**Hand-over after the visit to the wafer fab**

The customer makes power devices and needs a horizontal diffusion furnace with four tubes stacked one above the other. It stands through an existing wall: wafers are loaded in the clean room, and the hot end is served from behind. We expect to sell 12 a year. It is a premium product; clean, repeatable runs matter more than price.

**What it must do**
- Three tubes take 125 mm wafers at up to 1100 °C, for days on end. One takes 150 mm wafers at up to 1000 °C.
- At least 75 wafers a tube and run, up to 4.5 kg with their carrier. Temperature along the load within 1 °C.
- Nothing may rub inside a hot tube.
- Loads travel at any set speed from 50 to 400 mm/min. A stalled drive may not press a hand with over 200 N.
- Withdrawn wafers stand in filtered air at 0.4 m/s or more.
- Each tube runs by itself, with nitrogen, oxygen and steam made from hydrogen. Three also need vapour from a liquid source.
- After a stop or a power failure, process gases shut and nitrogen flows.

**Where it stands**
- At most 2.9 m long in the clean room and 3.5 m behind the wall, 2.2 m deep with the operator's desk, and 2.7 m high. At most 2700 kg dry.
- Supplies: 400 V three-phase with neutral, 160 A; water, 40 l/min; compressed air at 5 bar; gases through the raised floor on 1/2 inch face seals, up to 10 bar; house exhaust above.
- Outer panels under 60 °C. Electrics to IEC 60204-1.

**Who makes it**
Our own shop cuts, folds, welds, machines, moulds, prints and assembles electronics. Outside firms supply castings, extrusions, glass, ceramics, springs and control gear.

**Design reasoning**

**What the brief comes down to**

The hard cases are a 4.5 kg load held far inside a 1100 °C tube without touching it, four heaters on one 160 A supply, and hydrogen beside hot quartz. I design the carrier for 5 kg and the heaters for 1250 °C.

**Three cabinets in a row**

The wall divides the machine: a load station of 2500 mm in the clean room, then a furnace of 2135 mm and a gas cabinet of 1000 mm behind it. The heater transformers could have a cabinet of their own. At 600 mm long it would bring the service side from 3.14 to 3.74 m, over the limit. They go under the heaters instead. Each is 350 mm high with its lifting lug and stands on a floor at 59 mm, so it ends 33 mm below the deck at 442 mm.

The tube axes lie 438 mm apart, from 658 to 1972 mm above the floor. A heater shell is 390 mm across, which leaves 48 mm between shells.

**Carrying wafers without rubbing**

A boat pushed in by a rod is simple, but it scrapes the tube's full length. A wheeled carrier still makes dust. I choose a cantilevered silicon carbide paddle, 1955 mm long, which stays in the tube during the run. Its underside has a radius of 79 mm in a bore of 180 mm, so 11 mm remains before sag. It is bought in one piece, rated for 5 kg at 1250 °C.

Three height wheels, two side knobs and two lock screws set the paddle true under load. With a stroke of 1800 mm its tip comes 240 mm clear of the furnace's face.

**The loader's drive and track**

A belt on a 24-tooth pulley of pitch 2 moves 48 mm a turn. At 50 mm/min it would creep at 1 rpm. A screw of lead 4 turns at 12.5 rpm there, and holds its place without a brake. The motor's 250 rpm through a 2:1 belt give 125 × 4 = 500 mm/min.

At an efficiency of 0.35 the motor could push with 0.7 N m × 2π / 0.004 m × 0.35 = 385 N. The loader board therefore limits its current to a push of 150 N.

The paddle hangs in front of its track and far to one side, so the guides work mostly against twist. Two hardened shafts of 20 mm lie on ribs along an aluminium bed. The bushing nearest the paddle carries about 1000 N by estimate, against a rating of 2500 N. The rear shaft is pulled upward and has five screws; the front one is pressed down and has two. The rear bushings are thus loaded towards their open side, where the rating is lower; their load and life have to be worked out before release.

The bed is an extrusion with its own die. One section gives a closed box against twist, both shaft ribs and a trough for the purge hose, and 48 beds of 2.3 m are needed a year. Covers of folded stainless steel leave only a 14 mm slot for the 10 mm arm.

**Heat, evenly**

Each coil has 68 turns of 8 mm FeCrAl wire at a pitch of 20: 55 m and 1.6 ohm. At 105 A it gives 105² × 1.6 = 17.6 kW, or 1.3 W/cm² of wire surface.

Feeding 400 V straight to the coil would save four transformers of 105 kg. It needs about 9.1 ohm, which is 78 m of 4 mm wire. That wire would carry 1.8 W/cm² with a quarter of the section left to oxidise. I keep the thick wire and the transformers.

The middle zone is 800 mm long and the end zones 280 mm each. The boat is 500 mm long, so it has 150 mm of middle zone beyond each end.

The three hot tubes are polysilicon, because quartz slowly sags when held at 1100 °C for days. The cooler 150 mm level has a quartz tube of 217 mm bore.

Two fans draw the cabinet's heat through a roof coil: 30 kW warms 30 l/min by 14 K.

**Closing a tube that must stay accessible**

A ground quartz plate, 240 × 8 mm, rides on the loader head. Two springs of about 6 N each press it on the tube's mouth, and its 6 mm of travel takes up the final approach. Behind it a 296 mm steel disc covers the 270 mm port of the exhaust box. Spent gas leaves the mouth inside that box.

**Clean air from behind, not from above**

With air from the ceiling, each load would stand in the wake of those above. I put the filters in the wall behind the tracks, two to a level. The eight openings of 934 × 234 mm make 1.75 m². Two blowers of 1400 m³/h give 0.44 m/s.

**Hydrogen and loss of power**

Nitrogen valves open by spring; all other automatic gas valves close by spring. Nitrogen's flow controllers are normally open as well, so it flows with neither power nor air.

One safety relay holds the heater contactor, the hydrogen inlet valve and the enable of every gas and loader board. Each hydrogen pilot is also fed through its torch's temperature limiter and flame safeguard, and only while oxygen flows in excess. The blowers are fed ahead of the contactor and run on after a stop, to protect the wafers.

**Making a dozen a year**

- **Frames:** sawn stainless tube, posts 50 and most rails 40 mm, TIG-welded. Most screw holes are drilled after welding, so weld distortion does not move them.
- **Sheets:** laser-cut and folded, with no tooling. Sheet metal near the wafers and the cabinets' floors are 304; outer panels and drawer fronts are powder-coated DC01.
- **Gas-wetted metal:** 316L, with bent lines and orbital welds. The fittings leave 7 mm of bare tube for the weld head.
- **Heads:** the clamp is milled, the hub and neck are turned, the rear cone is spun.
- **Quartz:** worked in the flame and ground where it seals.
- **Control pods:** thermoformed, so their walls have draft.

**What is bought**

Paddles, polysilicon tubes, transformers, thyristor units, flow controllers, valves, torch housings, filters, blowers, ball bushings and lead screws are all bought.

**Order of assembly**

1. Weld the furnace frame with floor, exhaust boxes and deck; drill, level and anchor it.
2. Fit transformers and switchgear, then the bench-built heaters and their tubes.
3. Bolt on the gas cabinet; fit panels, torches and lines; leak-test.
4. Bolt on the station; fit blowers, filters and drawers.
5. Screw on the bench-built tracks, then the heads and paddles; align them under load.
6. Finish the wiring, which is laid stage by stage, close the covers and profile the temperature.

**Check against the brief**

| Target | Verdict |
|---|---|
| 2.9 m and 3.5 m long | Met: 2.62 m with the document holders, and 3.14 m; the gas cabinet's front door swings out to 3.38 m. A door in that cabinet's end would reach 3.74 m, past the limit, so a screwed cover closes it, which needs a key and so no interlock. Lip seals close the gaps of 2 mm at its sides, 86 cm² that would weaken the cabinet's suction |
| 2.2 m deep, 2.7 m high | Met: 1.97 and 2.46 m |
| 2700 kg | 2300 kg by estimate; to be weighed |
| 1100 and 1000 °C | Heaters designed for 1250 °C; to be tested |
| 75 wafers, 4.5 kg | 100 slots: met. Paddle rated for 5 kg; the loader behind it to be tested under load |
| Within 1 °C along the load | To be tested |
| Nothing rubs in the tube | 11 mm before sag; to be tested under load |
| 50 to 400 mm/min | Top speed met at 500; slow end to be tested |
| 200 N | Limit set at 150 N for an efficiency of 0.35; to be tested. At 0.5 the same current would give 150 × 0.5 / 0.35 = 214 N, so each loader's limit must be set by its measured push |
| 0.4 m/s | 0.44 in the filters' openings by calculation. Not shown at the wafers, 0.3 m in front, where the air has spread; to be measured there, and the blowers must grow if it falls short |
| Own run and gases for each tube, three with vapour | Met in normal running: own gas panel, torch and loader; three bubblers. One heater's over-temperature cut-out drops the shared safety relay and ends all four runs; whether the customer can live with that, or needs a contactor for each heater, is still to be asked |
| Gases after a stop or power failure | Valves fail the right way; to be tested |
| 160 A | Met: the worst phase takes √(90² + 45² + 90 × 45) = 119 A for heaters, plus 2.5 A |
| 40 l/min | Met: 30 for the cooler, 4 for the torches |
| Gases, air and exhaust | Met for process gases, air and exhaust: 1/2 inch face seals with regulators from 10 to 2 bar, pilots for 5 bar air, exhaust through the roof. Missed for the loaders' purge nitrogen, which enters through the station's roof by 1/4 inch tube. It must branch off the gas cabinet's nitrogen riser behind the regulator, whose capacity has to be checked |
| Panels under 60 °C | To be tested |
| IEC 60204-1 | Isolator handle met at 877 mm, within 600 to 1900; the rest to be verified |
| Premium product | Not costed |

I accept these weak spots, except where a change is named:
- The quartz door leaves 0.75 mm a side round the paddle's shank. That gas escapes into the exhaust box.
- The gas cabinet's rear cover has the same gaps as its end cover, but no seals. Base cover slots, rear gaps, base cover gaps and pipe holes leave 144 + 86 + 14 + 44 = 288 cm² open. To keep the cabinet 30 Pa below the room, the house exhaust must draw about 0.6 × 0.0288 m² × 7.07 m/s = 0.122 m³/s, or 440 m³/h; to be measured.
- The gas inlets' hand valves and regulators lie below the gas cabinet's front door, behind its screwed base cover, so reaching them takes a key. The stop buttons shut the process gases without one, but only hydrogen is shut at its inlet: a leaking oxygen riser stays under pressure. The base cover must get a flap that opens by hand.
- The roof cooler has no drip tray, which would block its air. The deck shields only the switchgear. The coil must be raised, into the 2.70 − 2.46 = 0.24 m free above it, over overlapping gutters that drain leaks outside; that the fans still draw enough air past them is yet to be shown.
- The station's deck lifts out by hand, over a terminal strip that relies on finger-safe clamps. The strip must get a screwed cover; how this passes the wires that leave above and below, and still keeps fingers out, has to be worked out.
- The top load lies at 1.97 m, so many operators will need a step. A platform with a handrail and locking wheels must come with the machine; its height, its room beside the desk and a clear reach to the stop keys of the two control pods behind it have to be worked out.
- Strength and several flows rest on hand sums until the first machine is tested.

You will not find these five changes in the model that follows: the purge nitrogen's branch, the flap at the hand valves, the raised coil with its gutters, the strip's cover and the platform. I hold back its release until all five are in it and the rear bushings' load and life are worked out.

design.py (build123d, millimetres) builds the pieces and their assembly, and ends with product, the parts list, where each made piece names the folder of its shop programs. Its other words: bodies: what moves as one, the first standing still; joins: how the copies of a body hold; joints: a tree, each at 0 in the pose drawn; stops: copies that meet at the end of a range; couples: gears, screws, belts and cables; followers: pushed along until they touch; springs: their two ends; order: each copy with the way it comes from, and how far; show: about six seconds of the product at work; carries: the load of its use; yearly: how many are made in a year; spec: the ratings, loads, sizes and flows of such a product; drives: what moves each axis; tools: tool points with their payload; harnesses: wires and cables with their ends, holds and runs, cut to length. Part 1 of 9:

FILE: design.py
"""Horizontal four-stack diffusion furnace: load station, furnace and gas cabinet.

x = 0 is the joint of station and furnace, y = 0 the front, z = 0 the floor.
A level's datum lies on its tube's axis at x = 0; levels count from the bottom.
"""
from collections import defaultdict, namedtuple
from functools import cache
from math import atan, ceil, cos, degrees, dist, pi, radians, sqrt, tan

from build123d import *


CUT = Mode.SUBTRACT
RIGHT, BACK, UP = Vector(1, 0, 0), Vector(0, 1, 0), Vector(0, 0, 1)
LEFT, FRONT, DOWN = -RIGHT, -BACK, -UP
Screws = namedtuple("Screws", "piece d length places")
Bar = namedtuple("Bar", "ranges out")
Hole = namedtuple("Hole", "place d depth tapped")
Clamps = namedtuple("Clamps", "height ways above below")


def facing(point, way, across=None):
    """A place whose z points the given way; on an upright face its y points up."""
    across = across or (RIGHT if abs(way.Z) > 0.5 else UP.cross(way))
    return Location(Plane(point, x_dir=across, z_dir=way))


def about(middle, size):
    return (middle - size / 2, middle + size / 2)


def span(start, size):
    return tuple(sorted((start, start + size)))


def grid(us, vs):
    return [(u, v) for u in us for v in vs]


def spread(count, pitch, middle=0):
    return [middle + (k - (count - 1) / 2) * pitch for k in range(count)]


def screws(kind, d, length, spots, *faces):
    """Like screws whose heads bear at these spots of each face."""
    return Screws(f"{kind} M{d}x{length}", d, length, [face * Pos(*spot) for face in faces for spot in spots])


def bar(x, y, z, out):
    """A frame member that fills three ranges; it is offered up, and drilled, from the side out."""
    return Bar((x, y, z), out)


# ---- Sizes: all cabinets
LEVEL_PITCH, LOWEST_TUBE, TUBE_Y = 438, 658, 295
TUBE_Z = [LOWEST_TUBE + k * LEVEL_PITCH for k in range(4)]
LEVELS = [Pos(0, TUBE_Y, z) for z in TUBE_Z]
FLOOR_GAP, DECK, HEIGHT = 15, 442, 2240
POST, RAIL, TUBE_CORNER = 50, 40, 3
POST_WALL, RAIL_WALL, HEAVY_WALL, SOLID = 3, 2, 4, 0
PLUG_T, PLUG_PLAY = 20, 0.2  # the plugs that the feet screw into
EYE_W, EYE_T, EYE_HOLE, EYE_Z = POST - 2 * POST_WALL - PLUG_PLAY, 12, 20, (-50, 35)  # lifting eyes, from the foot to the hole
ANCHOR_REACH, ANCHOR_HOLE = 50, 14  # for a floor anchor M12
STRIP_W, STRIP_T = 25, 3  # flat bar behind flush panels
SKIN, SHEET, FLANGE, LONGEST_FOLD = 1.5, 2, 20, 1500  # gauges and folded edge
PANEL_GAP, DOOR_GAP, COVER_LAP = 2, 3, 30
POST_Z, SILL_Z, DECK_Z, TOP_Z = (FLOOR_GAP, HEIGHT), span(FLOOR_GAP, RAIL), span(DECK, -RAIL), span(HEIGHT, -RAIL)
BASE_Z, UPPER_Z, TALL_Z = (SILL_Z[1], DECK_Z[0]), (DECK, TOP_Z[0]), (SILL_Z[1], TOP_Z[0])  # openings between rails
BASE_H, UPPER_H, TALL_H = (z[1] - z[0] for z in (BASE_Z, UPPER_Z, TALL_Z))
BASE_MID, UPPER_MID, TALL_MID = (sum(z) / 2 for z in (BASE_Z, UPPER_Z, TALL_Z))
PULL_CUT, TIGHT = (112, 40), 0.04
JOINT_SPOTS = grid(spread(2, 300), spread(2, TALL_H + RAIL))  # bolts between cabinets
HINGE_OUT, HINGE_Z, DOOR_SWING = 8, spread(2, 1300), 110
BOARD_T, SUPPORT_H, SUPPORT_HOLE = 1.6, 10, 4.8
CLEARANCE = {3: 3.4, 4: 4.5, 5: 5.5, 6: 6.6, 8: 9, 10: 11}
HEADS = {  # head across, head high, key
    "Button screw": {3: (5.7, 1.65, 2), 4: (7.6, 2.2, 2.5), 5: (9.5, 2.75, 3), 6: (10.5, 3.3, 4), 8: (14, 4.4, 5)},
    "Cap screw": {3: (5.5, 3, 2.5), 4: (7, 4, 3), 5: (8.5, 5, 4), 6: (10, 6, 5), 8: (13, 8, 6), 10: (16, 10, 8)},
    "Flat screw": {3: (6.72, 1.86, 2), 4: (8.96, 2.48, 2.5), 5: (11.2, 3.1, 3)},
    "Set screw": {3: (3, 0, 1.5), 4: (4, 0, 2)},
}
MEMBERS = {}  # piece: (wall, its bars)
FRAME_SCREWS = []  # the rows of screws that go into frame members


def cover_spots(count, pitch, opening_h):
    return grid(spread(count, pitch), spread(2, opening_h + RAIL))


# ---- Sizes: furnace, which stands behind the room's wall
FURNACE_L, FURNACE_D, GAUGE_BAY = 2135, 700, 200
REAR_BAY = (FURNACE_L - 4 * POST) / 3
REAR_POST_X = [-FURNACE_L + k * (REAR_BAY + POST) for k in range(4)]
DOORWAY = (POST - FURNACE_L, -2 * POST - GAUGE_BAY)
DOORWAY_W, DOORWAY_MID = DOORWAY[1] - DOORWAY[0], sum(DOORWAY) / 2
FURNACE_DOOR_W, DOOR_H, DOOR_PULL_IN = (DOORWAY_W - 3 * DOOR_GAP) / 2, UPPER_H - 2 * DOOR_GAP, 45
END_Y, REAR_RAIL_Y = (POST, FURNACE_D - POST), span(FURNACE_D, -RAIL)
FLOOR_T, FLOOR_Y = 4, (25, FURNACE_D - 25)
FLOOR_TOP = SILL_Z[1] + FLOOR_T
FURNACE_MID = Pos(-FURNACE_L / 2, FURNACE_D / 2)
FURNACE_EYES = grid(spread(2, FURNACE_L - POST), spread(2, FURNACE_D - POST))

# Scavengers and ports
FACE_X, FACE_Y, FACE_H = -3, (POST - TUBE_Y, 255), LEVEL_PITCH - 2
FACE_T = 5  # a full thread for the wing screws
PORT_W, PORT_H, PORT_RIM, PORT_BORE = 380, 356, 14, 270
SCAVENGER_D, SCAVENGER_L, TUBE_HOLE = 305, 294, 250
DUCT_D, DUCT_X, DAMPER_Y, SPINDLE_D, SPINDLE_FLAT = 76.2, -215, 215, 8, 1
BLADE_D, BUSH_D, SPINDLE_WAY, DRAUGHT_TAP_X = DUCT_D - 5.2, 10, 16, -170
KNOB_FLAT, KNOB_FLAT_L = SPINDLE_D / 2 - 1, 12  # the knob turns the spindle by this flat
RISER_W, RISER_D, RISER_Y, RISER_Z = 150, 100, 252, (540, 2340)
DUCT_Y = (142, RISER_Y)
PORT = facing((FACE_X, 0, 0), RIGHT)
PORT_SPOTS = grid(spread(2, PORT_W - 56), spread(2, PORT_H - 56))

# Heaters, about the start of the coil, z toward the gas end
COIL_X, COIL_D, COIL_WIRE, COIL_PITCH, COIL_TURNS = -460, 258, 8, 20, 68  # 55 m of wire, 1.6 ohm
COIL_L, TAP_TURNS = COIL_PITCH * COIL_TURNS, (0, 14, 54, 68)
TAPS = [Pos(0, 0, turns * COIL_PITCH) for turns in TAP_TURNS]
COIL_TAIL = 9  # degrees of wire beyond each end tap
PROBE_Z = [(a + b) / 2 * COIL_PITCH for a, b in zip(TAP_TURNS, TAP_TURNS[1:])]
COIL_GROWTH = 4  # radial room: 2.5 for the heat at 1300 C, the rest for creep
SPACER_ANGLES, SPACER_W, SPACER_R = spread(8, 45, 180), 12, (123, 149)
SHELL_D, SHELL_Z, FIBRE_BORE, CEMENT_GAP = 390, (-120, COIL_L + 120), 278, 0.2
BLANKET_T = 6  # a blanket of 10, as the shell squeezes it
FIBRE_D, SPACER_GROOVE = SHELL_D - 2 * (SKIN + BLANKET_T), SPACER_W + CEMENT_GAP
BLOCK_FLANGE, BLOCK_SPIGOT = 36, 100
TUBE_PLAY, TUBE_LEAD_IN, ROPE_D, PACKING_L = 6, 12, 10, 20  # of a tube in its end blocks, and the rope that closes the gap
HEATER = facing((COIL_X, 0, 0), LEFT, BACK)
TAP_W, TAP_T, TAP_SEAT, LUG_T, LUG_R = 30, 8, 2, 2.5, 320  # a tap's strap, its seat for the wire, and the cable lug on it
TAP_SLOT, PROBE_D = (TAP_W + TAP_T, TAP_T + 0.6), 6  # the strap slides in the fibre as the coil grows
TAP_R, COIL_SLOPE = ((COIL_D + COIL_WIRE) / 2 - TAP_SEAT, LUG_R + 14), degrees(atan(COIL_PITCH / (pi * COIL_D)))
LUG_SCREWS = Screws("Lug screw", 8, 12, [at * Pos(LUG_R, 0, TAP_T / 2 + LUG_T) for at in TAPS])
CRADLE_T, CRADLE_WAY, CRADLE_WAY_D, CRADLE_TIE = 8, (270, -150), 70, (332, -110)
CRADLE_X = (REAR_POST_X[1] - CRADLE_T, REAR_POST_X[2] + POST)
CRADLE_LIP, CRADLE_HOOK, CRADLE_SEAT = -183, -195, -100  # heights of its front lip, of the notch under it, and of the strap's foot
STRAP_W, STRAP_T, STRAP_FOOT, STRAP_END, STRAP_EYE = 20, 0.8, 18, CRADLE_HOOK - 12, (CRADLE_T + 0.6, 18)
STRAP_SCREW = screws("Button screw", 4, 8, [(0, 0)], facing((SHELL_D / 2 + 8, CRADLE_SEAT + STRAP_T, CRADLE_T / 2), BACK))
QUARTZ_TUBE, POLY_TUBE = (217, 225), (180, 196)  # bore and outside
MOUTH_X, TUBE_L, NOZZLE_D, NOZZLE_BORE, NOZZLE_X = -120, 1880, 25, 17, -2200
BALL_R, BALL_BACK, NOZZLE_HOLE = 17.5, 14, 50  # ground ball joint S35, its centre behind the nozzle's end, and the bulkhead's hole

# Base and roof
TRANSFORMERS = [Pos(x, 500, FLOOR_TOP) for post in REAR_POST_X[:2] for x in spread(2, 310, post + POST + REAR_BAY / 2)]
TRANSFORMER_SPOTS = grid(spread(2, 220), spread(2, 230))
TRANSFORMER_BOLTS = screws("Cap screw", 8, 12, TRANSFORMER_SPOTS, *[at * Pos(0, 0, 5) for at in TRANSFORMERS])
SECONDARY_Y, PRIMARY_Y, TRANSFORMER_H = 85, -80, 320  # the terminal blocks
GEAR_X, GEAR_H, GEAR_T, GEAR_Y, GEAR_RAIL_Z, DUCT_Z, GEAR_WINDOW = (-875, 915), 330, 3, 290, 150, 280, (385, 38)  # switchgear plate
WIRING_DUCT_X, WIRING_DUCT, DUCT_SLOTS = (-845, 895), 60, spread(35, 50, 25)
HEATER_DECK, HEATER_DECK_LIP, CRADLE_SLOT_Y = ((DOORWAY[0] + 5, DOORWAY[1] - 20), (25, 535)), 12, 182
GEAR_U = {"Control supply": [-826.5], "Sequencer": [-718.5], "Safety relay": [-597], "Control terminals": [-514.5], "Thyristor unit": spread(4, 195, -80),
          "Heater breakers": [412], "Main contactor": [565], "Mains terminals": [680], "Branch terminals": [774], "Auxiliary breakers": [853]}
SEQUENCER_W, CONTROL_SUPPLY_W, CONTROL_TERMINALS_W, BREAKERS_W, AUXILIARY_W, END_CLAMP_W = 150, 63, 72, 198, 90, 10
CLAMPS = {  # a unit's height, its ways from the left, and how far from the plate its rows of clamps lie above and below
    "Control supply": Clamps(125, spread(4, 12), (22,), (54,)),
    "Sequencer": Clamps(100, spread(12, 3.5, 45), (22, 36), (47,)),
    "Safety relay": Clamps(100, spread(24, 3.5), (22, 36, 50, 64), (47,)),
    "Control terminals": Clamps(100, spread(12, 5.5), (22, 36), (70,)),
    "Mains terminals": Clamps(80, spread(6, 20), (52,), (52,)),  # L1, L2, L3, N, PE, PE; the building's cable takes the first five below
    "Branch terminals": Clamps(90, spread(12, 5), (), (22, 47, 72)),
    "Auxiliary breakers": Clamps(90, spread(10, 9), (22,), (40,)),  # L and N of controls, torches, fans and station, then PE, PE
}
THYRISTOR_SIZE, THYRISTOR_FOOT, THYRISTOR_CLAMPS = (170, 160, 166), 16, 152
SINK_Z, SINK_BASE, SINK_GAP, SINK_GAPS, SINK_FAN = (62, 138), 8, 5.5, spread(21, 7.5), (80, 25)  # the heat sink stands in front of the wiring duct
GEAR_RAILS = {  # the range that its units fill, and its screws
    "Short top-hat rail": ((GEAR_U["Control supply"][0] - CONTROL_SUPPLY_W / 2, GEAR_U["Control terminals"][0] + CONTROL_TERMINALS_W / 2), spread(3, 180)),
    "Top-hat rail": ((GEAR_U["Heater breakers"][0] - BREAKERS_W / 2, GEAR_U["Auxiliary breakers"][0] + AUXILIARY_W / 2), spread(4, 185)),
}
GEAR = facing((DOORWAY_MID, GEAR_Y, FLOOR_TOP), FRONT)
GEAR_FOOT_SCREWS = screws("Cap screw", 6, 10, grid(spread(3, 750), [0]), facing((0, GEAR_T, 25), BACK, RIGHT))
GEAR_RAIL_SCREWS = screws("Button screw", 4, 8, [(sum(units) / 2 + u, GEAR_RAIL_Z) for units, along in GEAR_RAILS.values() for u in along], Pos(0, 0, 1))
THYRISTOR_SCREWS = screws("Button screw", 5, 10, grid([0], spread(2, THYRISTOR_SIZE[1] + THYRISTOR_FOOT)), Pos(0, 0, 4))
STAY, STAY_U, STAY_SCREW_Z = 25, spread(2, 1080), 316  # two uprights behind the plate
STAY_SCREWS = screws("Button screw", 5, 10, grid(STAY_U, [STAY_SCREW_Z]), Location())
DUCT_SCREWS = screws("Button screw", 4, 8, grid(spread(2, 1200), [DUCT_Z]), Pos(0, 0, 2))
CONTROLLER_CUT, GAUGE_CUT = (186, 92), 114  # IEC 61554 cut-out for 192 x 96
CONTROLLER_SPOTS = grid(spread(4, 340, -90), [85])
GAUGE_SPOTS = [(0, z - TALL_MID) for z in TUBE_Z]
COOLER_W, COOLER_D, COOLER_H, FAN_W, FAN_DECK_T = 1200, 450, 130, 280, 3
COOLER = Pos(COIL_X - COIL_L / 2, TUBE_Y, HEIGHT + SHEET)
FAN_X, WATER_Y, WATER_Z, WATER_STUB = spread(2, 580), spread(2, 240), 45, 90
COOLER_SCREWS = screws("Button screw", 4, 8, grid(spread(2, COOLER_W + 24), spread(2, 380)), Pos(0, 0, 2))
FAN_DECK_SCREWS = screws("Button screw", 5, 10, grid(spread(2, COOLER_W - 20), spread(2, COOLER_D - 20)), Pos(0, 0, COOLER_H + FAN_DECK_T))
FAN_SPOTS = grid(spread(2, 240), spread(2, 240))
FLOW_SWITCH = (40 - COOLER_W / 2, WATER_Y[0], -14)  # its head hangs under the inlet tube, through the roof
AIR_MONITOR, AIR_PROBE = facing((COOLER.position.X - COOLER_W / 2 - 60, 260, HEIGHT), DOWN), 160  # under the roof; its probe reaches into the cooler's inlet
AIR_MONITOR_SCREWS = screws("Button screw", 4, 8, grid([0], spread(2, 52)), Pos(0, 0, 3))

# Covers
CONTROL_PANEL, CONTROL_RAIL, CONTROL_RAIL_Z = facing((DOORWAY_MID, -SKIN, BASE_MID), FRONT), 30, 249
BASE_PANELS = {  # from the base's middle: the opening, the sheet, and the two rows of screws
    piece: [sorted((CONTROL_RAIL_Z - BASE_MID + side * on_rail, side * (BASE_H / 2 + on_sill))) for on_rail, on_sill in ((CONTROL_RAIL / 2, 0), (PANEL_GAP / 2, COVER_LAP), (8, RAIL / 2))]
    for piece, side in (("Control panel", 1), ("Switchgear cover", -1))}
BASE_PANEL_SPOTS = {piece: grid(spread(3, 840), rows) for piece, (_, _, rows) in BASE_PANELS.items()}
GAUGE_PANEL, GAUGE_PANEL_SPOTS = facing((-POST - GAUGE_BAY / 2, -SKIN, TALL_MID), FRONT), cover_spots(2, 120, TALL_H)
AIR_HOLE, AIR_HOLE_PITCH, AIR_FIELD_Z = 14, 28, 200
AIR_HOLES = [spot for count in (6, 5) for spot in grid(spread(count, AIR_HOLE_PITCH), spread(count + 1, AIR_HOLE_PITCH, AIR_FIELD_Z - TALL_MID))]
FURNACE_STOP, STOP_HOLE = GAUGE_PANEL * Pos(0, sum(TUBE_Z) / 4 - TALL_MID), 22.3  # a second emergency stop for the service side
ISOLATOR = GAUGE_PANEL * Pos(0, sum(TUBE_Z[:2]) / 2 - TALL_MID)  # 877 above the floor; IEC 60204-1 asks 600 to 1900
ISOLATOR_SIZE, ISOLATOR_POLES, ISOLATOR_CLAMPS, ISOLATOR_SHAFT, ISOLATOR_HOLE, HANDLE_PLATE = (135, 150, 95), 35, 70, 8, 22.3, (105, 3)
ISOLATOR_SCREWS = screws("Cap screw", 5, 12, grid(spread(2, 85), spread(2, 85)), Pos(0, 0, HANDLE_PLATE[1]))
REAR_COVERS = [facing((x + POST + REAR_BAY / 2, FURNACE_D + SKIN, TALL_MID), BACK) for x in REAR_POST_X[:3]]
REAR_COVER_SPOTS = cover_spots(2, 520, TALL_H)
CATCH_IN, ACTUATOR_SIZE, ACTUATOR_DOWN = 80, (40, 20), 14  # a catch from its opening's edge, and its actuator from the door's top
ACTUATOR_SCREWS = screws("Button screw", 4, 8, grid(spread(2, 26), [0]), Location())
FURNACE_CATCHES = [facing((x, (FLANGE + RAIL) / 2, TOP_Z[0] - 4), DOWN) for x in spread(2, 2 * CATCH_IN - DOOR_GAP, DOORWAY_MID)]
CONTROL_SCREWS, GEAR_COVER_SCREWS = (screws("Button screw", 4, 8, spots, CONTROL_PANEL) for spots in BASE_PANEL_SPOTS.values())
GAUGE_PANEL_SCREWS = screws("Button screw", 4, 8, GAUGE_PANEL_SPOTS, GAUGE_PANEL)
REAR_COVER_SCREWS = screws("Button screw", 4, 8, REAR_COVER_SPOTS, *REAR_COVERS)
STATION_BOLTS = screws("Cap screw", 8, 12, JOINT_SPOTS, facing((RAIL_WALL, FURNACE_D / 2, TALL_MID), RIGHT))
GAS_BOLTS = screws("Cap screw", 8, 12, JOINT_SPOTS, facing((-FURNACE_L - RAIL_WALL, FURNACE_D / 2, TALL_MID), LEFT))


def interlock_screws(*catches):
    return screws("Button screw", 4, 12, grid(spread(2, 56), [0]), *catches)


def actuator_seat(w, h, end=1):
    """On a door's face, at the upper or the lower end of its free edge."""
    return Pos(w / 2 + DOOR_GAP - CATCH_IN, end * (h / 2 - ACTUATOR_DOWN))


FRAME_SCREWS += [CONTROL_SCREWS, GEAR_COVER_SCREWS, GAUGE_PANEL_SCREWS, REAR_COVER_SCREWS, STATION_BOLTS, GAS_BOLTS, interlock_screws(*FURNACE_CATCHES)]
MEMBERS.update({
    "Post": (POST_WALL, [bar(span(x, POST), (0, POST), POST_Z, FRONT) for x in (-FURNACE_L, DOORWAY[1], -POST)]
             + [bar(span(x, POST), span(FURNACE_D, -POST), POST_Z, BACK) for x in REAR_POST_X]),
    "Furnace sill": (HEAVY_WALL, [bar(DOORWAY, (0, RAIL), z, FRONT) for z in (SILL_Z, DECK_Z)]),
    "Control rail": (RAIL_WALL, [bar(DOORWAY, (0, CONTROL_RAIL), about(CONTROL_RAIL_Z, CONTROL_RAIL), FRONT)]),
    "Furnace header": (HEAVY_WALL, [bar(DOORWAY, (0, RAIL), TOP_Z, DOWN)]),
    "Gauge bay rail": (HEAVY_WALL, [bar(span(-POST, -GAUGE_BAY), (0, RAIL), z, FRONT) for z in (SILL_Z, TOP_Z)]),
    "Rear bay rail": (HEAVY_WALL, [bar(span(x + POST, REAR_BAY), REAR_RAIL_Y, z, BACK) for x in REAR_POST_X[:3] for z in (SILL_Z, TOP_Z)]),
    "Furnace end rail": (HEAVY_WALL, [bar(x, END_Y, z, out) for x, out in ((span(-FURNACE_L, RAIL), LEFT), ((-RAIL, 0), RIGHT)) for z in (SILL_Z, TOP_Z)]),
    "Header strip": (SOLID, [bar(span(FACE_X - FACE_T, -STRIP_T), END_Y, span(TOP_Z[0], -STRIP_W), LEFT)]),
})


# ---- Sizes: gas cabinet
GAS_L = 1000
GAS_X, GAS_BAY = span(-FURNACE_L, -GAS_L), GAS_L - 2 * POST
GAS_MID = sum(GAS_X) / 2
GAS_WAY, GAS_DOOR_W = about(GAS_MID, GAS_BAY), GAS_BAY - 2 * DOOR_GAP
BULKHEAD_X = GAS_X[1] - TUBE_CORNER - SHEET
TRAY_X, TRAY_LIP, TRAY_Z = (GAS_X[0] + 25, BULKHEAD_X), 15, -214  # shelf of each level
TRAY_MID, GAS_FLOOR = (sum(TRAY_X) / 2, FURNACE_D / 2), (TRAY_X, FLOOR_Y, span(SILL_Z[1], SHEET))
GAS_PANE, GAS_WINDOW = (720, 1660), (680, 300)
COLLAR_D, COLLAR_AT = 150, (GAS_X[1] - 250, 540)
GAS_EYES = list(zip(spread(2, GAS_L - POST), spread(2, FURNACE_D - POST)))

# Gas sticks, about the top of the first flow controller on the panel's face
STICKS = Pos(-2900, 265, 35)
STICK_X = {"nitrogen": 0, "hydrogen": 55, "oxygen": 110, "carrier": 165, "spare": -100, "purge": -50}
STICK_LEVELS = {"nitrogen": (1, 2, 3, 4), "hydrogen": (1, 2, 3, 4), "oxygen": (1, 2, 3, 4), "carrier": (2, 3, 4), "spare": (2,), "purge": (2,)}
PIPED, TEED = [gas for gas in STICK_X if gas != "spare"], ("nitrogen", "oxygen")
STICK_LANES = sorted(STICK_X, key=STICK_X.get, reverse=True)  # the order of their hoses and ribbons
STICK_CONTROLLERS = {"nitrogen": "Flow controller", "spare": "Flow controller", "hydrogen": "Torch gas controller", "oxygen": "Torch gas controller", "carrier": "Carrier controller"}
PURGE_ORIFICE = (1, 2)  # across and long
MFC_W, MFC_L, MFC_BASE, MFC_COVER, MFC_FOOT, MFC_END = 28, 76, 32, 90, 6, 24  # 124 over the ends
MFC_SOCKET = (-4, -MFC_FOOT - MFC_BASE - MFC_COVER - 8, -46)
LINE_Y = -MFC_FOOT - 12.7
MFC_SPOTS = [(-9, 34.5), (9, -34.5)]  # MFC foot: two M4 on a diagonal
MFC_SCREWS = screws("Button screw", 4, 12, [(-u, v) for u, v in MFC_SPOTS], facing((0, SHEET, -MFC_L / 2), BACK))
MFC_SLOTS = grid(spread(2, 27), spread(2, MFC_L + 14, -MFC_L / 2))  # in the foot's ears
MFC_EAR_SCREW = screws("Button screw", 4, 10, MFC_SLOTS[:1], facing((0, -MFC_FOOT, 0), FRONT))
VALVE_Z, VALVE_END, VALVE_H, VALVE_SPOTS = -134, 60, 98, [(-15, 25), (15, -25)]
FITTING_Z, FITTING_ARM, JUMPER_Y, INLET_Z = 82, 14, -64, -226
WELD_STUB = 7  # bare tube that an orbital weld head needs beside the seam
GLAND_TOP = FITTING_Z - FITTING_ARM
LINE_D, LINE_WALL, LINE_BEND = 6.35, 0.9, 14  # 1/4 inch tube
SUPPLY_D, SUPPLY_WALL, SUPPLY_BORE, SUPPLY_Y, SUPPLY_FOOT, SUPPLY_TAIL = 12.7, 1.2, 10.2, 50, 420, 12
REGULATOR_L, INLET_L, INLET_WAY = 250, 45, 36  # the building's lines come up through the floor
REGULATOR_Z = {"filter": -40, "gauge": -95, "regulator": -150, "solenoid": -183, "valve": -212}
SOLENOID_W, SOLENOID_Y = 32, (24, 60)
INLET_RAIL, INLET_RAIL_Z, VALVE_BASE = 25, 205, 15  # the rail that each inlet's hand valve is screwed to
INLET_SCREWS = screws("Cap screw", 5, 12, grid(spread(2, 21), [0]), facing((0, VALVE_BASE + RAIL_WALL, INLET_RAIL_Z - SUPPLY_FOOT), BACK))
INLETS = [Pos(STICKS.position.X + STICK_X[gas], TUBE_Y + STICKS.position.Y + SUPPLY_Y, SUPPLY_FOOT) for gas in PIPED]
INLET_RAIL_SCREWS = INLET_SCREWS._replace(places=[inlet * at for inlet in INLETS for at in INLET_SCREWS.places])
GAS_PANEL_X, GAS_PANEL_Z, GAS_LEDGE = (-150, 380), (TRAY_Z - STICKS.position.Z, 102), (480, 38)
VENT_SPOTS, VENT_HUB, VENT_BORE, VENT_WAYS = ((-64, 20), (-49, 72)), 18, 10, grid((210, 225), [-35])  # the vent hoses' flanges on the ledge, and their holes in the panel
VENT_NUT, VENT_NUT_Z, VENT_SLEEVE, VENT_END = 22, (18, 36), 12.5, 66
VENT_CLIPS, VENT_TONGUE = [(u + VENT_HUB + VENT_END - 8, v) for u, v in VENT_SPOTS], (30, 84)  # the rear clip stands on a tongue between two risers
KF_D, KF_RIM, KF_RECESS, KF_TAPER, KF_TUBE = 30, 3, (17.2, 2.5), 15, 20  # KF16 flange
GAS_BOARD, GAS_BOARD_AT = (100, 160), (300, -70)
HOLDER_PEGS = grid([0], spread(2, 120))
GAS_SOCKETS = {"J1": (-20, 70), "J2": (-28, -71), "J3": (-38, -54), "J4": (-42, 70)}  # control, pilots, torch and bubbler
RIBBON_SOCKETS = {gas: (f"J{5 + k}", (u, MFC_SOCKET[2] - GAS_BOARD_AT[1])) for k, (gas, u) in enumerate(zip((gas for gas in STICK_LANES if gas != "purge"), spread(5, 18)))}
PILOT_NETS = ("ARMED_24", "H2_24", *(f"PILOT{k}" for k in range(1, 7)))  # the hydrogen's pilot has a feed of its own
TORCH_NETS, BUBBLER_NETS = ("ARMED_24", "GND", "IGNITE", "FLAME_24", "PROVEN_24"), ("BUBBLER", "GND")
PILOT_CUT, PILOT_AT, PILOT_X = (90, 30), (300, -200), spread(6, 15)
PILOT_H, PILOT_PORT, HOSE_Y = 20, 12, -140

# Torch, about the tube's nozzle with z toward the gas inlet, and bubbler
TORCH = facing((NOZZLE_X, 0, 0), LEFT)
TORCH_D, TORCH_ARM_Z, TORCH_L, TORCH_ARM, TORCH_PORT, TORCH_BORE, INJECTOR_TIP = 70, 240, 320, 100, 10, 6, 160
JACKET_D, JACKET_Z, JACKET_BORE, JACKET_MOUTH, JACKET_WALL, JACKET_WATER, IGNITER_L = 130, (15, 215), 90, 56, 3, 6, 45
JACKET_RING = (36, 48)  # a fibre ring that carries the chamber's shoulder
JACKET_PORTS, JACKET_PORT_Z, JACKET_PORT_Y = spread(2, 60), 75, 85  # water goes in below and comes out above
WATER_CUT, WATER_PORTS, WATER_DEPTH = (90, 30), spread(2, 60), 24  # return and supply of the torches' water
WATER_INLET = Pos(NOZZLE_X - JACKET_PORT_Z - WATER_PORTS[0], 625, HEIGHT + SHEET)  # over the shelves' air slots
CUP_R, CUP_MOUTH, CUP_THROAT = BALL_R + 3, 4, 20  # the torch's cup S35; its mouth lies short of the ball's centre
FORK_T, FORK_GAP, FORK_W, FORK_TOP = 3, 27, 44, 30  # the joint's clamp
UNION_L, UNION_SOCKET = 40, 15
UNION_GAP = UNION_L - 2 * UNION_SOCKET
TORCH_FOOT = Pos(NOZZLE_X - 90, 0, TRAY_Z)
TORCH_SCREWS = screws("Button screw", 4, 8, grid([0], spread(2, 170)), Pos(0, 0, 3))
BUBBLER_X, BUBBLER_Y, BUBBLER_TOP, BUBBLER_OUT = -2620, -110, 30, -40
BUBBLER_W, KERB_W, KERB_H, KERB_WALL = 150, 200, 50, 3
KERB = Pos(BUBBLER_X, BUBBLER_Y + (BUBBLER_W - KERB_W) / 2 + KERB_WALL, TRAY_Z)
BUBBLER_SCREW = Screws("Bubbler screw", 6, 50, [facing((0, -KERB_W / 2 - 3, KERB_H - 8), FRONT)])
BUBBLER_PILOT, BUBBLER_AIR = PILOT_X[0] - 8, (0, 48, -4)  # second outlet of the carrier's pilot, and the port of the bubbler's valves

GAS_BASE_COVER, GAS_BASE_SPOTS = facing((GAS_MID, -SKIN, BASE_MID), FRONT), cover_spots(2, 760, BASE_H)
GAS_REAR_COVER, GAS_REAR_SPOTS = facing((GAS_MID, FURNACE_D + SKIN, TALL_MID), BACK), cover_spots(2, 760, TALL_H)
GAS_END_COVER, GAS_END_SPOTS = facing((GAS_X[0] - SKIN, FURNACE_D / 2, TALL_MID), LEFT), cover_spots(2, 460, TALL_H)
GAS_COVERS = {"Gas base cover": (GAS_BASE_COVER, GAS_BASE_SPOTS), "Gas rear cover": (GAS_REAR_COVER, GAS_REAR_SPOTS), "Gas end cover": (GAS_END_COVER, GAS_END_SPOTS)}
GAS_CATCH = facing((GAS_WAY[1] - CATCH_IN, (FLANGE + RAIL) / 2, TOP_Z[0] - 4), DOWN)
DETECTOR_CUT, DETECTOR_AT, EXHAUST_SWITCH_AT = (50, 50), (GAS_X[1] - 420, 400), (GAS_X[1] - 420, 280)
HAND_HOLE, HAND_HOLES = (130, 160), Pos(GAS_X[1] - 115, FURNACE_D / 2, GAS_FLOOR[2][1])  # over the lower bolts
HAND_COVER_SCREWS = screws("Button screw", 4, 8, grid([0], spread(2, 484)), Pos(0, 0, SHEET))
SEAL_W, SEAL_T = 10, 5  # lip strip behind the folded edges of door and end cover

FRAME_SCREWS += [INLET_RAIL_SCREWS, interlock_screws(GAS_CATCH), *(screws("Button screw", 4, 8, spots, face) for face, spots in GAS_COVERS.values())]
MEMBERS["Post"][1].extend(bar(x, y, POST_Z, out) for x in (span(GAS_X[0], POST), span(GAS_X[1], -POST))
                          for y, out in (((0, POST), FRONT), (span(FURNACE_D, -POST), BACK)))
MEMBERS.update({
    "Gas rail": (RAIL_WALL, [bar(GAS_WAY, (0, RAIL), z, FRONT) for z in (SILL_Z, DECK_Z)] + [bar(GAS_WAY, REAR_RAIL_Y, z, BACK) for z in (SILL_Z, TOP_Z)]),
    "Gas header": (RAIL_WALL, [bar(GAS_WAY, (0, RAIL), TOP_Z, DOWN)]),
    "Gas end rail": (RAIL_WALL, [bar(span(GAS_X[0], RAIL), END_Y, z, LEFT) for z in (SILL_Z, TOP_Z)]),
    "Gas joint rail": (RAIL_WALL, [bar(span(GAS_X[1], -RAIL), END_Y, z, RIGHT) for z in (SILL_Z, TOP_Z)]),
    "Inlet rail": (RAIL_WALL, [bar(about(GAS_MID, GAS_BAY + RAIL), span(END_Y[1], -INLET_RAIL), about(INLET_RAIL_Z, INLET_RAIL), FRONT)]),
})


# ---- Sizes: load station
STATION_L, STATION_D, WALL_Y, BEAM_H, NARROW_BAY = 2500, 1050, 610, 80, 150
MIDDLE = STATION_L / 2
LONG_X, INNER_X, SIDE_Y = (POST, STATION_L - POST), (RAIL, STATION_L - RAIL), (POST, STATION_D - POST)
END_X, CENTRE_X = ((0, RAIL), span(STATION_L, -RAIL)), about(MIDDLE, RAIL)
WALL_RAIL_Y, BACK_RAIL_Y, BAY_Y = span(WALL_Y, RAIL), span(STATION_D, -RAIL), (RAIL, WALL_Y)
WINDOW_Y, PLENUM_Y = (POST, WALL_Y), (WALL_Y + RAIL, STATION_D - POST)
WALL_Z = (DECK_Z[0] + BEAM_H, HEIGHT - BEAM_H)
MULLION_X = [span(POST + NARROW_BAY, RAIL), CENTRE_X, span(STATION_L - POST - NARROW_BAY, -RAIL)]

# Filter wall
WALL_PANEL_W, WALL_PANEL_H, WALL_LAP, FILTER_RISE = 1104, 406, 4, 11
FILTER_FACE, FILTER_BORDER, FILTER_CELLS = (950, 250), 8, (37, 11)
FILTER_SIZE = (1034, 342, 70)
UPRIGHT_PITCH = WALL_PANEL_W - 2 * WALL_LAP + RAIL
UPRIGHT_X, FILTER_X = spread(3, UPRIGHT_PITCH, MIDDLE), spread(2, UPRIGHT_PITCH, MIDDLE)
FILTERS = [facing((x, WALL_Y - SKIN, z + FILTER_RISE), FRONT) for z in TUBE_Z for x in FILTER_X]
FILTER_SCREWS = screws("Button screw", 4, 8, grid(spread(5, 253), spread(2, 320)) + grid(spread(2, 1012), [0]), Location())
FILLER_W = UPRIGHT_X[0] - 1.5 * RAIL + 2 * WALL_LAP
FILLER_X, FILLER_H = spread(2, STATION_L - UPRIGHT_X[0] - RAIL / 2, MIDDLE), WALL_Z[1] - WALL_Z[0] + 32
METER_CUT, METER_SPOTS = (24, 90), [(0, z - sum(WALL_Z) / 2 - 10) for z in TUBE_Z]

# Blowers and plenum
BLOWER_Y, BLOWER_Z, BLOWER_W, BLOWER_D, IMPELLER_D, GASKET_T = 835, -210, 260, 300, 220, 3.5
GASKET_FREE = 5  # the flange squeezes the foam by 30%
BLOWERS = [Pos(x, BLOWER_Y, DECK + SHEET + GASKET_T) for x in FILTER_X]
BLOWER_CUT, BLOWER_FLANGE = (BLOWER_W + 10, BLOWER_D + 10), (BLOWER_W + 60, BLOWER_D + 40)
BLOWER_SCREWS = screws("Button screw", 4, 12, grid(spread(2, BLOWER_W + 36), spread(2, 260)), Pos(0, 0, 3))
PLENUM_FLOOR = ((10, STATION_L - 10), (PLENUM_Y[0], STATION_D - 25), span(DECK, SHEET))
BACK_X, BACK_EDGE, BACK_GASKET_W = (POST / 2, MIDDLE - 11), 10, 15  # the left cover's lines of screws, and its rim beyond them
BACK_SIZE, BACK_DECK = (BACK_X[1] - BACK_X[0], TALL_H + RAIL), sum(DECK_Z) / 2 - TALL_MID
BACK_COVERS = [facing((x, STATION_D + GASKET_T, TALL_MID), FRONT) for x in spread(2, STATION_L - sum(BACK_X), MIDDLE)]
BACK_SPOTS = [*grid(spread(2, BACK_SIZE[0] - 2 * POST), [-BACK_SIZE[1] / 2]), *grid(about(0, BACK_SIZE[0]), spread(4, (UPPER_H + RAIL) / 3, UPPER_MID - TALL_MID)),
              *grid(spread(3, BACK_SIZE[0] / 4), [BACK_DECK]), (0, BACK_SIZE[1] / 2)]
BACK_RIB = (50, 35, UPPER_H - 10)
BACK_SCREWS = screws("Button screw", 4, 10, BACK_SPOTS, *[facing(at.position + BACK * SKIN, BACK) for at in BACK_COVERS])
PREFILTER_CUT, PREFILTER_AT = (900, 290), (0, BASE_MID - TALL_MID)
INTAKE_GUARD, INTAKE_SLOT, INTAKE_SLOTS = (930, 316, 30), (95, 8), grid(spread(9, 100), spread(24, 12))

# Deck, ceiling and cap
DECK_SEAM, DECK_W = 355, CENTRE_X[0] - POST - PANEL_GAP
DECK_LIP, BEARER, BEARER_PITCH = 25, 25, 1070  # a panel neither bends nor tips under a hand that leans on it
DECK_ROWS = {"Front deck panel": (RAIL + PANEL_GAP, DECK_SEAM), "Rear deck panel": (DECK_SEAM + PANEL_GAP, WALL_Y - PANEL_GAP)}
DECK_X, DECK_PULL_IN = spread(2, DECK_W + RAIL + PANEL_GAP, MIDDLE), 55
GRILLE_PITCH, GRILLE_SIZE, CEILING_Z = 595, (590, 555, 12), TOP_Z[0] + TUBE_CORNER
CAP_W, CAP_Y, CAP_H = 1214, (34, 620), 85
CAPS = [Pos(x, sum(CAP_Y) / 2, HEIGHT + CAP_H) for x in spread(2, CAP_W + 3, MIDDLE)]
CAP_D = CAP_Y[1] - CAP_Y[0]
CAP_SCREWS = [screws("Button screw", 4, 8, grid(spread(count, 1070 / (count - 1)), [0]), facing(way * (CAP_D / 2) + DOWN * 16, way)) for way, count in ((FRONT, 3), (BACK, 2))]
LAMP_CUT, LAMP_TRAY_L, LAMP_TRAY_Z = (915, 70), 1120, -6

# Drawers and pods
DRAWER_BAY = CENTRE_X[0] - MULLION_X[0][1]
DRAWERS, DRAWER_X, DRAWER_TRAVEL = ("left drawer", "right drawer"), spread(2, DRAWER_BAY + RAIL, MIDDLE), 330
SLIDE_T, SLIDE_Y, SLIDE_Z = 12.7, (20, 470), 180
BIN_W, BIN_D, BIN_Z = DRAWER_BAY - 2 * SLIDE_T, 470, (98, 345)
DRAWER_FACE = facing((0, 0, 0), FRONT)
DRAWER_SCREWS = screws("Button screw", 4, 8, grid(spread(2, 934), spread(3, 80, 235)) + grid(spread(5, 228), [114]), DRAWER_FACE)
SLIDE_SCREWS = screws("Button screw", 4, 8, grid(spread(2, 320), [0]), Pos(0, 0, 1.5))
RUNNER_SCREWS = screws("Button screw", 4, 8, grid(spread(2, 380), [0]), Pos(0, 0, SLIDE_T + SHEET))
SLIDES = [facing((side * DRAWER_BAY / 2, sum(SLIDE_Y) / 2, SLIDE_Z), LEFT * side) for side in (-1, 1)]
POD_X, POD_Z, DRAWER_PULL_Z, DRAWER_HOLE_Z = spread(2, 460), 257, 320, 388
POD_FLANGE, POD_MOUTH, POD_WALL, POD_SLOPE, POD_DRAFT, POD_RIDGE = (240, 256), (194, 224), 3, 30, 3, 75
POD_WINDOW, POD_PILOT = 114, 2.3
POD_SPOTS = grid(spread(2, 220), spread(2, 238))
POD_PLATE, POD_PLATE_SPOTS = 148, grid(spread(2, 134), spread(2, 134))
POD_SEAT = Pos(0, -POD_MOUTH[1] / 2, 0) * Rot(-POD_SLOPE, 0, 0) * Pos(0, 95, 0)
KEY_CUT, SPEED_KNOB_AT = (21, 17), (3, 15)
KEYS = {"Red key": (-31, -27), "White key": (3, -27), "Green key": (39, -27), "Blue key": (39, 2), "Amber key": (39, 33)}
LOADER_BOARD, LOADER_BOARD_X, LOADER_BOARD_Y = (120, 90), spread(2, 160), 280
LOADER_SOCKET_X = {"J1": -30, "J2": 30, "J3": 0}  # control and track at the rear edge, pod at the front
CONTROL_NETS = ("24V_IN", "GND", "ENABLE", "LINK_A", "LINK_B", "LINK_0V")
TRACK_NETS, LOADER_AMPS = ("+24V", "HOME_24", "AWAY_24", "GND", "+5V", "M2", "M1", "ENC_A", "ENC_B", "GND"), 1
KEY_NAMES = ("STOP", "OUT", "IN", "AUTO", "RESET")
POD_NETS = {piece: ("+24V", f"{name}_24", f"{name}_LAMP") for piece, name in zip(KEYS, KEY_NAMES)} | {"Speed knob": ("+5V", "SPEED", "GND")}
LOADER_HOLDER_PEGS = grid(spread(2, 80), [0])
LOADER_SUPPLY = facing((MULLION_X[0][0], 390, SLIDE_Z), LEFT) * Rot(0, 0, 90)
LOADER_SUPPLY_SCREWS = screws("Button screw", 4, 8, grid([0], spread(2, 216)), Pos(0, 0, 1.5))
SHROUD_WALL, SUPPLY_SHROUD, SUPPLY_MAINS_U = 2.5, (98.6, (72, 115.5), 38.3), -20  # the room inside the cover of its mains terminals
SUPPLY_SHROUD_SCREW = screws("Button screw", 4, 8, [(0, 128)], Pos(0, 0, SHROUD_WALL))

# Flush panels and what they carry
NARROW_X = spread(2, STATION_L - 2 * POST - NARROW_BAY, MIDDLE)
NARROW_PANELS = [facing((x, 0, BASE_MID), FRONT) for x in NARROW_X]
NARROW_SPOTS = grid(spread(2, NARROW_BAY - STRIP_W), spread(2, BASE_H - STRIP_W))
ROCKER_CUT, ROCKER_SPOTS = (50, 22), grid([0], spread(4, 49, 41))
BREAKER_CUT, BREAKER_SPOTS = (20, 48), grid(spread(2, 72), [67])
SWITCH_SHROUD, SWITCH_SHROUD_SIZE = facing((MULLION_X[2][1], SHEET, SLIDE_Z), RIGHT), (160, 70, 135)  # round the backs of the mains switches
SWITCH_SHROUD_SCREWS = screws("Button screw", 4, 8, grid((60, 140), [0]), Pos(0, 0, SHROUD_WALL))
GUARD_SIZE, GUARD_WALL, GUARD_CORNERS, GUARD_RISE = (58, 104, 30), 5, (2, 6.5), 20
PANE_T = 8  # two diameters of thread for the stop plate's screws
END_PANELS = {  # place, width, height, thickness, screws
    "Base end panel": (facing((STATION_L, STATION_D / 2, BASE_MID), RIGHT), SIDE_Y[1] - SIDE_Y[0], BASE_H, SKIN, grid(spread(3, 240), spread(2, BASE_H - STRIP_W))),
    **{piece: (facing((STATION_L, sum(y) / 2, UPPER_MID), RIGHT), y[1] - y[0], UPPER_H, t, grid(spread(2, y[1] - y[0] - STRIP_W), spread(3, 825)))
       for piece, y, t in (("End window", WINDOW_Y, PANE_T), ("Plenum end panel", PLENUM_Y, SKIN))},
}
END_SCREWS = {piece: screws("Button screw", 4, 12 if t == PANE_T else 8, spots, face) for piece, (face, _, _, t, spots) in END_PANELS.items()}
SOCKET_CUT, SOCKET_AT = (72, 38), (415, -120)
STOP_AT, STOP_SPOTS, STOP_TRAVEL = (105 - sum(WINDOW_Y) / 2, 1550 - UPPER_MID), grid(spread(2, 44), spread(2, 80)), 4
HOLDER_W, HOLDER_H, HOLDER_Z = 300, 250, [392 + 372 * k for k in range(4)]
HOLDER_KEYHOLES = grid(spread(2, 220), [HOLDER_H - 45])

# Operator's shelf
SHELF_X, SHELF_Y, SHELF_Z, BRACKET_T = (45, 350), (-900, -25), 980, 15
SHELF_POST_WALL, ARM_CAP_T = 6, 3  # a full thread for the bracket's screws
SHELF_LIP = 25
SHELF_RIB_T, SHELF_RIB_ROOT, SHELF_RIB_Y = 6, 36, spread(3, 350, sum(SHELF_Y) / 2)
BRACKET = facing((POST / 2, -BRACKET_T, 922), FRONT)
BRACKET_SPOTS = grid([0], spread(2, 144))
BRACKET_SCREWS = screws("Cap screw", 6, 25, BRACKET_SPOTS, BRACKET)
MONITOR_AT, KEYBOARD_AT, MOUSE_AT = (130, -470), (272, -535), (215, -170)
SCREEN = Pos(22, 0, 215) * Rot(0, -15, 0)

FRAME_SCREWS += [BACK_SCREWS, screws("Button screw", 4, 8, NARROW_SPOTS, *NARROW_PANELS), BRACKET_SCREWS, *END_SCREWS.values(),
                 SLIDE_SCREWS._replace(places=[Pos(x, 0, 0) * slide * at for x in DRAWER_X for slide in SLIDES for at in SLIDE_SCREWS.places])]
MEMBERS["Post"][1].append(bar(span(LONG_X[1], POST), (0, POST), POST_Z, FRONT))

MEMBERS.update({
    "Shelf post": (SHELF_POST_WALL, [bar((0, POST), (0, POST), POST_Z, FRONT)]),
    "Back post": (POST_WALL, [bar(span(x, POST), span(SIDE_Y[1], POST), POST_Z, BACK) for x in (0, LONG_X[1])]),
    "Front rail": (RAIL_WALL, [bar(LONG_X, (0, RAIL), z, FRONT) for z in (SILL_Z, DECK_Z, TOP_Z)]),
    "Back rail": (RAIL_WALL, [bar(LONG_X, BACK_RAIL_Y, z, BACK) for z in (SILL_Z, DECK_Z, TOP_Z)]),
    "Station joint rail": (RAIL_WALL, [bar(END_X[0], SIDE_Y, z, LEFT) for z in (SILL_Z, TOP_Z)]),
    "Station end rail": (RAIL_WALL, [bar(END_X[0], SIDE_Y, DECK_Z, LEFT)] + [bar(END_X[1], SIDE_Y, z, RIGHT) for z in (SILL_Z, DECK_Z, TOP_Z)]),
    "Middle sill": (RAIL_WALL, [bar(INNER_X, WALL_RAIL_Y, SILL_Z, UP)]),
    "Wall beam": (RAIL_WALL, [bar(INNER_X, WALL_RAIL_Y, z, UP) for z in (span(DECK_Z[0], BEAM_H), span(HEIGHT, -BEAM_H))]),
    "Mullion": (RAIL_WALL, [bar(x, y, BASE_Z, FRONT) for x in MULLION_X for y in ((0, RAIL), WALL_RAIL_Y)][:-1] + [bar(CENTRE_X, BACK_RAIL_Y, BASE_Z, BACK)]),
    "Terminal mullion": (RAIL_WALL, [bar(MULLION_X[2], WALL_RAIL_Y, BASE_Z, FRONT)]),
    "Plenum post": (RAIL_WALL, [bar(END_X[0], WALL_RAIL_Y, UPPER_Z, LEFT), bar(END_X[1], WALL_RAIL_Y, UPPER_Z, RIGHT)]),
    "Back mullion": (RAIL_WALL, [bar(CENTRE_X, BACK_RAIL_Y, UPPER_Z, BACK)]),
    "Upright": (HEAVY_WALL, [bar(about(x, RAIL), WALL_RAIL_Y, WALL_Z, FRONT) for x in UPRIGHT_X]),
    "Wall rail": (RAIL_WALL, [bar(about(x, UPRIGHT_PITCH - RAIL), WALL_RAIL_Y, about(z + FILTER_RISE + LEVEL_PITCH / 2, RAIL), FRONT) for x in FILTER_X for z in TUBE_Z[:3]]),
    "Deck rail": (RAIL_WALL, [bar(CENTRE_X, BAY_Y, DECK_Z, UP)]),
    "Deck bearer": (RAIL_WALL, [bar(about(u, BEARER), BAY_Y, span(DECK - DECK_LIP, -BEARER), UP) for x in DECK_X for u in spread(2, BEARER_PITCH, x)]),
    "Slide rail": (RAIL_WALL, [bar(x, BAY_Y, about(SLIDE_Z, RAIL), RIGHT) for x in MULLION_X]),
    "Ceiling bar": (SOLID, [bar(about(x, RAIL), BAY_Y, span(CEILING_Z, STRIP_T), UP) for x in spread(3, GRILLE_PITCH, MIDDLE) + spread(2, STATION_L - 2 * POST - RAIL, MIDDLE)]),
    "Narrow strip": (SOLID, [bar(about(x, NARROW_BAY), span(SKIN, STRIP_T), z, FRONT) for x in NARROW_X for z in (span(BASE_Z[0], STRIP_W), span(BASE_Z[1], -STRIP_W))]),
    "Base strip": (SOLID, [bar(span(STATION_L - SKIN, -STRIP_T), SIDE_Y, z, RIGHT) for z in (span(BASE_Z[0], STRIP_W), span(BASE_Z[1], -STRIP_W))]),
    "Tall strip": (SOLID, [bar(span(STATION_L - t, -STRIP_T), edge, UPPER_Z, RIGHT) for y, t in ((WINDOW_Y, PANE_T), (PLENUM_Y, SKIN))
                           for edge in (span(y[0], STRIP_W), span(y[1], -STRIP_W))]),
})
# Plain sheets welded into the frame: the ranges that each fills, and the side that it comes from
LININGS = {
    "Blower bay floor": bar(LONG_X, (PLENUM_Y[0], BACK_RAIL_Y[0]), span(SILL_Z[1] - 5, -SKIN), DOWN),
    "Blower bay wall": bar(LONG_X, span(PLENUM_Y[0], SHEET), (SILL_Z[1] - 5, DECK_Z[0] + 15), UP),
    "Base side sheet": bar(span(TUBE_CORNER, SKIN), SIDE_Y, BASE_Z, LEFT),
    "Plenum side sheet": bar(span(TUBE_CORNER, SKIN), PLENUM_Y, UPPER_Z, LEFT),
    "Plenum roof": bar((10, STATION_L - 10), (CAP_Y[1] + 5, STATION_D - 10), span(HEIGHT, SKIN), UP),
}


# ---- Sizes: loaders, about the level's datum
STROKE, OVERTRAVEL, LOADER_PUSH = 1800, 2, 150  # the push is in N
TRACK_X, TRACK_SEAM = (UPRIGHT_X[0] - 12, UPRIGHT_X[2] + 16), 1885
TRACK_FRONT, TRACK_RIDGE, TRACK_BACK = 138, 208, 305
TRACK_BOTTOM, SLOT_Z, TRACK_LIP, TRACK_TOP = -135, (-128, -114), -101, -64
BED_T, BED_WALL, BED_DECK, LEDGE_Y, LEDGE_T = 4, TRACK_BACK - 8, -114, TRACK_BACK - 18, 6
BED_FLOOR, RIB_W, RIB_SLOT, SEAT_SLOPE = TRACK_BOTTOM + BED_T, 8.5, 9, 20
BED_PORT, BED_PORT_D = (128, 228), 20  # a cable enters the bed's hollow here
SHAFT_D, SHAFT_Y, SHAFT_Z, SHAFT_THREAD = 20, (197, 271), -98, 11
BUSHING_D, BUSHING_L, SHAFT_WAY = 32, 45, SHAFT_D + 2  # open ball bushing 20 x 32 x 45
BEARING_D, BEARING_W, BEARING_LIP, WAVE_T = 26, 8, 20, 1  # ball bearing 6000 and its wave washer
SCREW_Y, SCREW_Z, SCREW_D, SCREW_LEAD, JOURNAL_D, NUT_D, NUT_L = sum(SHAFT_Y) / 2, -96, 16, 4, 10, 26, 30
CARRIAGE_X, CARRIAGE_Y, CARRIAGE_Z = (190, 420), (TRACK_FRONT + 12, BED_WALL - 5.5), (-112, -76)
CARRIAGE_SLOPE, CARRIAGE_RIDGE, BUFFER_L, BLOCK_T, BLOCK_TOP, LEAD_IN = 30, 193, 14, 20, -74, 0.5
IDLER_X = span(CARRIAGE_X[0] - OVERTRAVEL - BUFFER_L, -BLOCK_T)
DRIVE_X = span(CARRIAGE_X[1] + STROKE + OVERTRAVEL + BUFFER_L, BLOCK_T)
BEARING_BLOCKS = {  # range, the way that it faces the carriage, and its seat's bore and depth
    "Idler block": (IDLER_X, RIGHT, BEARING_D, BEARING_W + WAVE_T),  # H7: the outer ring floats
    "Drive block": (DRIVE_X, LEFT, BEARING_D - 0.02, BEARING_W),  # N7
}
SHAFT_X = (IDLER_X[0], DRIVE_X[1])
BUFFER_AT, SENSOR_AT, SENSOR_TAIL = (159, -107), (175, -99), 28
PULLEY_X, PULLEY_D, BELT_W, BELT_T, DRIVE_FLAT = DRIVE_X[1] + 2, (30, 15), 9, 1.3, 0.5
MOTOR_Y, MOTOR_Z, MOTOR_D, MOTOR_L, MOTOR_PLATE_X = 272, -86, 37, 85, span(DRIVE_X[1] + 23, 10)
MOTOR_PILOT, MOTOR_SHAFT_D, BELT_TAKE_UP = 12, 6, 3
MOTOR, UNDER_BED = facing((MOTOR_PLATE_X[1], MOTOR_Y, MOTOR_Z), LEFT), facing((0, 0, TRACK_BOTTOM), DOWN)
TRACK_SCREWS = screws("Button screw", 8, 16, grid(UPRIGHT_X, [0]), facing((0, BED_WALL, -80), FRONT))
# The overhung head presses the front shaft on its rib and lifts the rear one
SHAFT_SCREWS = {piece: screws("Flat screw", 5, 35, grid(spread(count, pitch, sum(SHAFT_X) / 2), [-y]), UNDER_BED)
                for piece, y, count, pitch in zip(("Guide shaft", "Rear guide shaft"), SHAFT_Y, (2, 5), (700, 350))}
COVER_SCREWS = screws("Button screw", 4, 8, grid((140, 1000, TRACK_SEAM - 30, TRACK_SEAM + 30, 2365), [LEDGE_Y + 5]), Pos(0, 0, TRACK_TOP))
NUT_SCREWS = screws("Cap screw", 4, 16, grid(spread(2, 34), [0]), facing((CARRIAGE_X[1] + 6, SCREW_Y, SCREW_Z), RIGHT))
